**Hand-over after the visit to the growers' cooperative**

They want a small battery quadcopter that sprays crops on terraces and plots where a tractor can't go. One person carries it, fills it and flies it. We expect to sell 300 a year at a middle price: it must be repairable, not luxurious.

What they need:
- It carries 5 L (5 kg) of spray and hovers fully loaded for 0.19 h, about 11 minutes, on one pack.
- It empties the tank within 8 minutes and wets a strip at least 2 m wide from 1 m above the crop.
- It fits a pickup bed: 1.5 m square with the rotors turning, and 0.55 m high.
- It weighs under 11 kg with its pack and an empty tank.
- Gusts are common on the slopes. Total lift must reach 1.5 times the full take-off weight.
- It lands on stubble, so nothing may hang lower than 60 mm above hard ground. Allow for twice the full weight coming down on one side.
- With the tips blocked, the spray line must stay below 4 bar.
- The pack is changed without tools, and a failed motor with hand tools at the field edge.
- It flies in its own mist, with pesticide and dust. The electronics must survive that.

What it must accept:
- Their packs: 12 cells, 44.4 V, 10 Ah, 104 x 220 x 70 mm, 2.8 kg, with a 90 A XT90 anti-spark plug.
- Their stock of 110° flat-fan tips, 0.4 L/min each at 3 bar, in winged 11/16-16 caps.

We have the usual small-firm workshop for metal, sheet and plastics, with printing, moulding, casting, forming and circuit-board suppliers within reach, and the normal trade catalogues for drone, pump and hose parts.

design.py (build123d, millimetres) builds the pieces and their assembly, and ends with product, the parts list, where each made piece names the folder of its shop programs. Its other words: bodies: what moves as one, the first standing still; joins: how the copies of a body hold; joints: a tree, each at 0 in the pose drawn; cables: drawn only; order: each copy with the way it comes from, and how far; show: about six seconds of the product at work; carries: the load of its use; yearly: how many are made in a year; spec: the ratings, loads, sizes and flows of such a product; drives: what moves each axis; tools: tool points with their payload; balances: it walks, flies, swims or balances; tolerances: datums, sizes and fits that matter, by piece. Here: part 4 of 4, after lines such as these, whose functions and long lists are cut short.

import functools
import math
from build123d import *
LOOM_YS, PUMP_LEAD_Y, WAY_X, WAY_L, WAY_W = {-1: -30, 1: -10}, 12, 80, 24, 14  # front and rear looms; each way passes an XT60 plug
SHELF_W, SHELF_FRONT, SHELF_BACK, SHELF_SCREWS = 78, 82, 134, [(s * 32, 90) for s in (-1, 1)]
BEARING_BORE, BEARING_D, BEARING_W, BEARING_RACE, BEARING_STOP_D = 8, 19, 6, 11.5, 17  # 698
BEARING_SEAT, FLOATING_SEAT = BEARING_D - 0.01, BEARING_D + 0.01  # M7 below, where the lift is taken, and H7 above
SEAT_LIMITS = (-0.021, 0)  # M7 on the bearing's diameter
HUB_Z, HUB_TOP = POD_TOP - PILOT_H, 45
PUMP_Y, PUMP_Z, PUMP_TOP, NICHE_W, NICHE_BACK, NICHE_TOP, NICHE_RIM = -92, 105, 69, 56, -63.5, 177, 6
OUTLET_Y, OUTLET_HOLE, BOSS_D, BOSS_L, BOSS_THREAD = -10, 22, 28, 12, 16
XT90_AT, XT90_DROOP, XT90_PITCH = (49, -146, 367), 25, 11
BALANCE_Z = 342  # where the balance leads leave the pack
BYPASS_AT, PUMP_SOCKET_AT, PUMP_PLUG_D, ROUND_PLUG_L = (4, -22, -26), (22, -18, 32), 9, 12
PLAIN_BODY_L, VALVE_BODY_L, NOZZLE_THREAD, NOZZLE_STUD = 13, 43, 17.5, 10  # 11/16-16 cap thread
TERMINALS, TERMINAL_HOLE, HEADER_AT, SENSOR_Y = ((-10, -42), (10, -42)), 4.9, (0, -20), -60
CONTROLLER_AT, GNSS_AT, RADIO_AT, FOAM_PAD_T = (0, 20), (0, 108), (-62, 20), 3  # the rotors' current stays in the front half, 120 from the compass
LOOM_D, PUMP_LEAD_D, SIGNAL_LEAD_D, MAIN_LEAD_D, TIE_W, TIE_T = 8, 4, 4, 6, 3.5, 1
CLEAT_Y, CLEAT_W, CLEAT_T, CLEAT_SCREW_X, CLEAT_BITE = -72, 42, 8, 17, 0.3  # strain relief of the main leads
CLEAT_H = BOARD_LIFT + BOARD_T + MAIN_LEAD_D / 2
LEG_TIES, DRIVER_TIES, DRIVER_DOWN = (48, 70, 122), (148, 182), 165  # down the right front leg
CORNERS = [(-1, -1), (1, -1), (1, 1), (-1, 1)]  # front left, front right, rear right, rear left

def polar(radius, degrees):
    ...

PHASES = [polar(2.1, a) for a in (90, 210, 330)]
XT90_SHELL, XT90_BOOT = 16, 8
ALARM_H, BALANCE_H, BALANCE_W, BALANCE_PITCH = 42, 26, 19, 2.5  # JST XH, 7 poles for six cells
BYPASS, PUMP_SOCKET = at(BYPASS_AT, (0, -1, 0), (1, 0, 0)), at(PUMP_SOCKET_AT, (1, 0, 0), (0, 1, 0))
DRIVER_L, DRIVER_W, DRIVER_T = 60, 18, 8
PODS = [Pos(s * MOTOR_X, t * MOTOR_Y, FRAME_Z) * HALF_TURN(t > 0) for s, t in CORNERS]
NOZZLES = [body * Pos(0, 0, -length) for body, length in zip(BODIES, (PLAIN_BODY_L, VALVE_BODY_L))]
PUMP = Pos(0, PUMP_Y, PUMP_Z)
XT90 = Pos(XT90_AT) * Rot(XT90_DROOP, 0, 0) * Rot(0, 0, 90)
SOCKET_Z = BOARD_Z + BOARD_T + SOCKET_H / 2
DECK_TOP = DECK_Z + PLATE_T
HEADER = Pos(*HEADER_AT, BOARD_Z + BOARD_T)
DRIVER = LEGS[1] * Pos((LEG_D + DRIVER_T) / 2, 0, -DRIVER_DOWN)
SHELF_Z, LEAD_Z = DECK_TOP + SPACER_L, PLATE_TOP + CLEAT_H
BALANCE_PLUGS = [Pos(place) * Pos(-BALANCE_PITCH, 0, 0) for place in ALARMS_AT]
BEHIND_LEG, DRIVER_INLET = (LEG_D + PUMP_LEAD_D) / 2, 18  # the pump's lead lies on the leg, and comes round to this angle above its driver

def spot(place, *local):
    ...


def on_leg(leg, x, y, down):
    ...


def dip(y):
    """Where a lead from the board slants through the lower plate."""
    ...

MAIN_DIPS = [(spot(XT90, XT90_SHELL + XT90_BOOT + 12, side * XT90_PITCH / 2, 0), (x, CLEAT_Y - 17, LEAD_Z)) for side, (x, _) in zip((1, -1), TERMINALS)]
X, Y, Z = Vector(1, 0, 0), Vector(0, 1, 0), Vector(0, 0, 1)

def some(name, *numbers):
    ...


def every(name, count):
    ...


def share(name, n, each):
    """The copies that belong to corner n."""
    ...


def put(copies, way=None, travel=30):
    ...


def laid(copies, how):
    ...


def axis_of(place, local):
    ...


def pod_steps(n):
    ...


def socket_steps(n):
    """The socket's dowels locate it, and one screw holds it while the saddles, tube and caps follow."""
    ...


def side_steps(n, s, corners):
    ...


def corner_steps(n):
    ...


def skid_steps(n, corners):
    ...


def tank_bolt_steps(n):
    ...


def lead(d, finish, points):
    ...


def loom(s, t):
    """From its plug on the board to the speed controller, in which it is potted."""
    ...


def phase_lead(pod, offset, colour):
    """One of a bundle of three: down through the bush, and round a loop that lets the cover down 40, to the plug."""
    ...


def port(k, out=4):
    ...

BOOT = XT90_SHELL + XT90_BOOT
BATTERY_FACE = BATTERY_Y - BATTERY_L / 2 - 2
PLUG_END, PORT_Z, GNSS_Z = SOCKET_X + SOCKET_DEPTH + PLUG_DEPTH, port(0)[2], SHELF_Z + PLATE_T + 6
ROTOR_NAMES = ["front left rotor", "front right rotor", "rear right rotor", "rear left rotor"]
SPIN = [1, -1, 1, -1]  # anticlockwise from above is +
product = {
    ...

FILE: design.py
    # Rails
    #   44.4 V (50.4 V full): battery with its 100 A time-lag fuse link, XT90-S plug, two 8 AWG leads, their clamp, the Hall sensor round the plus lead, and the varnished power board.
    #     42 A in a loaded hover (3,800 rpm, 1.0 N m and 36 N a rotor). The flight controller reads the sensor, counts the charge used, and holds the sum to the plug's 90 A (1.7 times the weight);
    #     it lets 120 A (twice the weight) pass for 2 s at most, which warms the plug's contacts by about 6 K. One rotor may take its peak to steer, but never all four.
    #   Each rotor motor, 50 A at the peak: XT60I socket on the board, a braided loom (two 12 AWG cores and the throttle signal), its 60 A speed controller, set to limit at 50, an MT60 plug, three phase leads.
    #     The motors have no brake and no encoder; the controllers read the induced voltage.
    #   Pump, 1.4 A: 5 A fuse and XT60I socket on the board, a three-core lead (supply and signal), the driver on the right front leg, a three-core motor lead with a sealed plug.
    #     Its bypass valve limits the pressure at any speed and with both tips blocked, and needs no lead.
    #   5 V, 1 A: 1 A fuse, the board's step-down converter and an eight-core lead to the flight controller, which also carries the five throttle signals and the pack's voltage.
    #     The controller feeds and reads the current sensor, the satellite receiver and the radio receiver through a four-core lead each. Both fuses on the board break 1,500 A.
    #   Nothing may cut the supply in flight, so a low pack is only reported: by the flight controller from volts and charge, and by a cell alarm on each of the two 6S balance leads (25.2 V at most).
    #   There is no stop button: the radio disarms the motors, and pulling the XT90 cuts every rail.
    "cables": [
        *[loom(s, t) for s, t in CORNERS],
        *[phase_lead(pod, offset, colour) for pod in PODS for offset, colour in zip(PHASES, ("#d8262c plastic", "#e8c020 plastic", "#1f5fd0 plastic"))],
        *[lead(MAIN_LEAD_D, colour, [*[spot(XT90, out, side * XT90_PITCH / 2, 0) for out in (XT90_SHELL, BOOT)], *slant, (x, CLEAT_Y - CLEAT_T / 2, LEAD_Z), (x, y, LEAD_Z)])
          for side, slant, (x, y), colour in zip((1, -1), MAIN_DIPS, TERMINALS, ("black rubber", "#d8262c plastic"))],
        lead(MAIN_LEAD_D, "#d8262c plastic", [spot(XT90, -XT90_SHELL, -XT90_PITCH / 2, 0), spot(XT90, -BOOT - 30, -XT90_PITCH / 2, 0), (18, -190, 312), (14, -150, 338), (14, BATTERY_FACE, 338)]),
        lead(MAIN_LEAD_D, "black rubber", [spot(XT90, -XT90_SHELL, XT90_PITCH / 2, 0), spot(XT90, -BOOT - 24, XT90_PITCH / 2, 0), (2, -180, 332), (2, BATTERY_FACE, 346)]),
        *[lead(6, "black rubber", [spot(place, 0, 0, BALANCE_H - 12), (place.position.X, place.position.Y, BALANCE_Z), (place.position.X, BATTERY_FACE, BALANCE_Z)]) for place in BALANCE_PLUGS],
        lead(PUMP_LEAD_D, "black rubber", [(PLUG_END, PUMP_LEAD_Y, SOCKET_Z), *dip(PUMP_LEAD_Y), (106, PUMP_LEAD_Y - 8, 370), (110, -70, 366), on_leg(1, 0, BEHIND_LEG + 8, 32), on_leg(1, 0, BEHIND_LEG, 43),
                                           on_leg(1, 0, BEHIND_LEG, 76), on_leg(1, 8, BEHIND_LEG + 7, 96), *[on_leg(1, *polar(BEHIND_LEG, DRIVER_INLET), down) for down in (LEG_TIES[2] - 8, DRIVER_DOWN - DRIVER_L / 2)]]),
        lead(PUMP_LEAD_D, "black rubber", [spot(DRIVER, 0, 3, -DRIVER_L / 2), spot(DRIVER, 0, 3, -DRIVER_L / 2 - 24), spot(DRIVER, 0, 36, -DRIVER_L / 2 - 24), (150, -92, 275), (112, -104, 262), (106, -112, 190),
                                           spot(PUMP * PUMP_SOCKET, 0, 0, 48), spot(PUMP * PUMP_SOCKET, 0, 0, ROUND_PLUG_L)]),
        lead(SIGNAL_LEAD_D, "#8a8d92 plastic", [spot(HEADER, 0, 0, 9), (*HEADER_AT, PORT_Z), port(3)]),
        lead(SIGNAL_LEAD_D, "black rubber", [(TERMINALS[1][0], SENSOR_Y, LEAD_Z + CLEAT_H), (TERMINALS[1][0], SENSOR_Y, PORT_Z), (port(0, 22)[0], HEADER_AT[1], PORT_Z), port(0, 22), port(0)]),
        lead(SIGNAL_LEAD_D, "black rubber", [port(1), port(1, 12), (GNSS_AT[0], SHELF_FRONT - 8, GNSS_Z), (GNSS_AT[0], GNSS_AT[1] - 25, GNSS_Z)]),
        lead(SIGNAL_LEAD_D, "black rubber", [port(2), (RADIO_AT[0] + 12, RADIO_AT[1], DECK_TOP + 8)]),
    ],
    "order": [
        put("Lower plate-1"), put("Canopy seal-1", Z), put(every("Board spacer", 4), Z), put(every("Board nut", 4), -Z),
        {"group": "board", "steps": [put("Power board-1"), put([*every("Power socket", 5), "Signal socket-1"], Z)]}, put("@board", Z), put(every("Board screw", 4), Z),
        put(["Current sensor-1", "Main grommet-1", "Lead clamp-1"], Z), put("Lead clamp-2", Z), put(every("Lead clamp screw", 2), Z), put(every("Lead clamp nut", 2), -Z),
        *[step for n in range(1, 7) for step in (put(f"Post-{n}", Z), put(f"Post screw-{n}", -Z))],
        *[step for n in range(1, 5) for step in socket_steps(n)], put(every("Cross tube", 2), Z),
        *[step for n in range(1, 9) for step in (put(f"Clamp cap-{n}", Z), put(share("Clamp screw", n, 2), Z, 50))],
        *side_steps(1, -1, (1, 4)), *side_steps(2, 1, (2, 3)),
        # Each loom comes with its pod: its plug is passed out of the collar, down the side tube and out of the slot, and then up through the lower plate
        *[step for n in range(1, 5) for step in pod_steps(n) + corner_steps(n)],
        *skid_steps(1, (1, 4)), *skid_steps(2, (2, 3)),
        put("Pump driver-1", X), laid([*every("Leg tie", 3), *every("Driver tie", 2)], "tied"),
        put(some("Power plug", 1, 4), -X, 15), put(some("Power plug", 2, 3, 5), X, 15), put([*every("Loom grommet", 4), "Pump grommet-1"], Z), put("Signal plug-1", Z),
        {"group": "deck", "steps": [put("Deck-1"), put(some("Spacer", 5, 6), Z), put("Receiver shelf-1", Z), put(every("Shelf screw", 2), Z), put(every("Shelf nut", 2), -Z),
                                    put("Controller pad-1", Z), put("Flight controller-1", Z), put("Signal plug-3", Y, 10), put("Signal plug-4", -X, 10), put(["Satellite receiver-1", "Radio receiver-1"], Z)]},
        put("@deck", Z), put(every("Deck screw", 6), Z), put("Signal plug-2", X, 10), put("Signal plug-5", -Y, 10),
        {"group": "canopy", "steps": [put("Canopy-1"), put(every("Canopy block", 4), -Z)]}, put("@canopy", Z, 70), put(every("Canopy screw", 4), -Z),
        {"group": "pump", "steps": [put(["Pump body-1", "Pump rotor-1", "Bypass valve-1", *every("Pump head screw", 9)]),
                                    put(["Push fitting-1", "Fitting collet-1"], -X), put("Pump pad-1", Y), put("Pump hanger-1", Y), put(every("Pump screw", 4), Y)]},
        {"group": "tray", "steps": [put("Battery tray-1"), put(["Battery pad-1", *every("Battery stop", 2)], Z), put(every("Stop nut", 2), -Z)]},
        {"group": "tank", "steps": [
            put("Tank-1"), put(some("Tank lug", 1, 4), -X), put(some("Tank lug", 2, 3), X), put("Filler neck-1", Z), put("Outlet boss-1", -Z), put([*every("Insert", 4), *every("Ear sleeve", 4)], Z), put(some("Insert", 5, 6), -Z),
            put("Elbow seal-1", -Z), put("Strainer elbow-1", -Z, 50), put("@pump", -Z, 100), put(every("Hanger screw", 2), -Z), put("Tray base-1", Z), put(every("Spacer", 4), Z), put("@tray", Z),
            put(every("Tray washer", 4), Z), put(["Eye bolt-1", *every("Tray screw", 3)], Z), put("Cap gasket-1", Z), put("Filler cap-1", Z)]},
        put("@tank", -Z, 330), *[step for n in range(1, 5) for step in tank_bolt_steps(n)], put("Pump plug-1", X, 15),
        put(["Hose tee-1", "Inlet collet-1", *every("Branch collet", 2)], -Y), put("Hose tee screw-1", -Y),
        # Each branch hose is drawn 40 out of its rod's foot, and is pushed on the barbs and clipped in the open; the adaptor takes it back in, and its other end goes into the tee last
        put(every("Drop rod", 2), -Z), put(every("Rod screw", 2), -Y), laid(["Suction hose-1", "Riser hose-1", "Left hose-1", "Right hose-1"], "threaded"), put(every("Hose clip", 2), -Z),
        put(every("Nozzle adaptor", 2), -Z, 40), put(every("Adaptor screw", 2), Y), put(every("Adaptor seal", 2), -Z), put(["Plain nozzle body-1", "Valve nozzle body-1"], -Z),
        put(every("Tip seal", 2), -Z), put(every("Nozzle tip", 2), -Z), put(every("Nozzle cap", 2), -Z),
        laid([*every("Loom tie", 6), *every("Twin tie", 2), *every("Side tie", 2), "Hose tie-1", "End tie-1", "Riser tie-1"], "tied"),
        put([*every("Propeller CCW", 2), *every("Propeller CW", 2)], Z), put(every("Propeller plate", 4), Z), put(every("Propeller screw", 16), Z),
        put("Battery-1", -Y, 260), laid(every("Battery strap", 2), "tied"),
        put(every("Balance plug", 2), -Y), put(every("Cell alarm", 2), -Z), put("Supply plug-1", -Y, 60), put("Battery plug-1", axis_of(XT90, -X)),
    ],
    "show": [
        {"move": {name: 180 * spin for name, spin in zip(ROTOR_NAMES, SPIN)}, "seconds": 1.5},
        {"move": {name: 1080 * spin for name, spin in zip(ROTOR_NAMES, SPIN)}, "seconds": 1.5, "steady": True},
        {"move": {**{name: 3600 * spin for name, spin in zip(ROTOR_NAMES, SPIN)}, "pump shaft": 2160}, "seconds": 3, "steady": True},
    ],
    "carries": [{"on": ["Tank-1"], "newtons": 50}],
    "tolerances": {"Motor base": {"features": [{"at": [BEARING_SEAT / 2, 0, HUB_Z + BEARING_W / 2], "size": [round(BEARING_D + limit - BEARING_SEAT, 3) for limit in SEAT_LIMITS]}]}},
    "spec": {
        "grams": 9800,  # an estimate, with the battery and an empty tank
        "volts": 44.4, "watts": 1850, "run_hours": 0.19,
        "loads": [*[{"on": f"Bell cap-{n}", "newtons": 100, "way": [0, 0, 1]} for n in range(1, 5)], *[{"joint": name, "newton_metres": 2.8} for name in ROTOR_NAMES], {"in": "Nozzle adaptor-1", "bar": 3.5}],
        "flows": [{"of": "water", "bar": 3.5, "in": [0, OUTLET_Y, PUMP_Z], "out": list(spot(nozzle, 0, 0, -NOZZLE_STUD - 5)), "bore": 2} for nozzle in NOZZLES],
    },
}
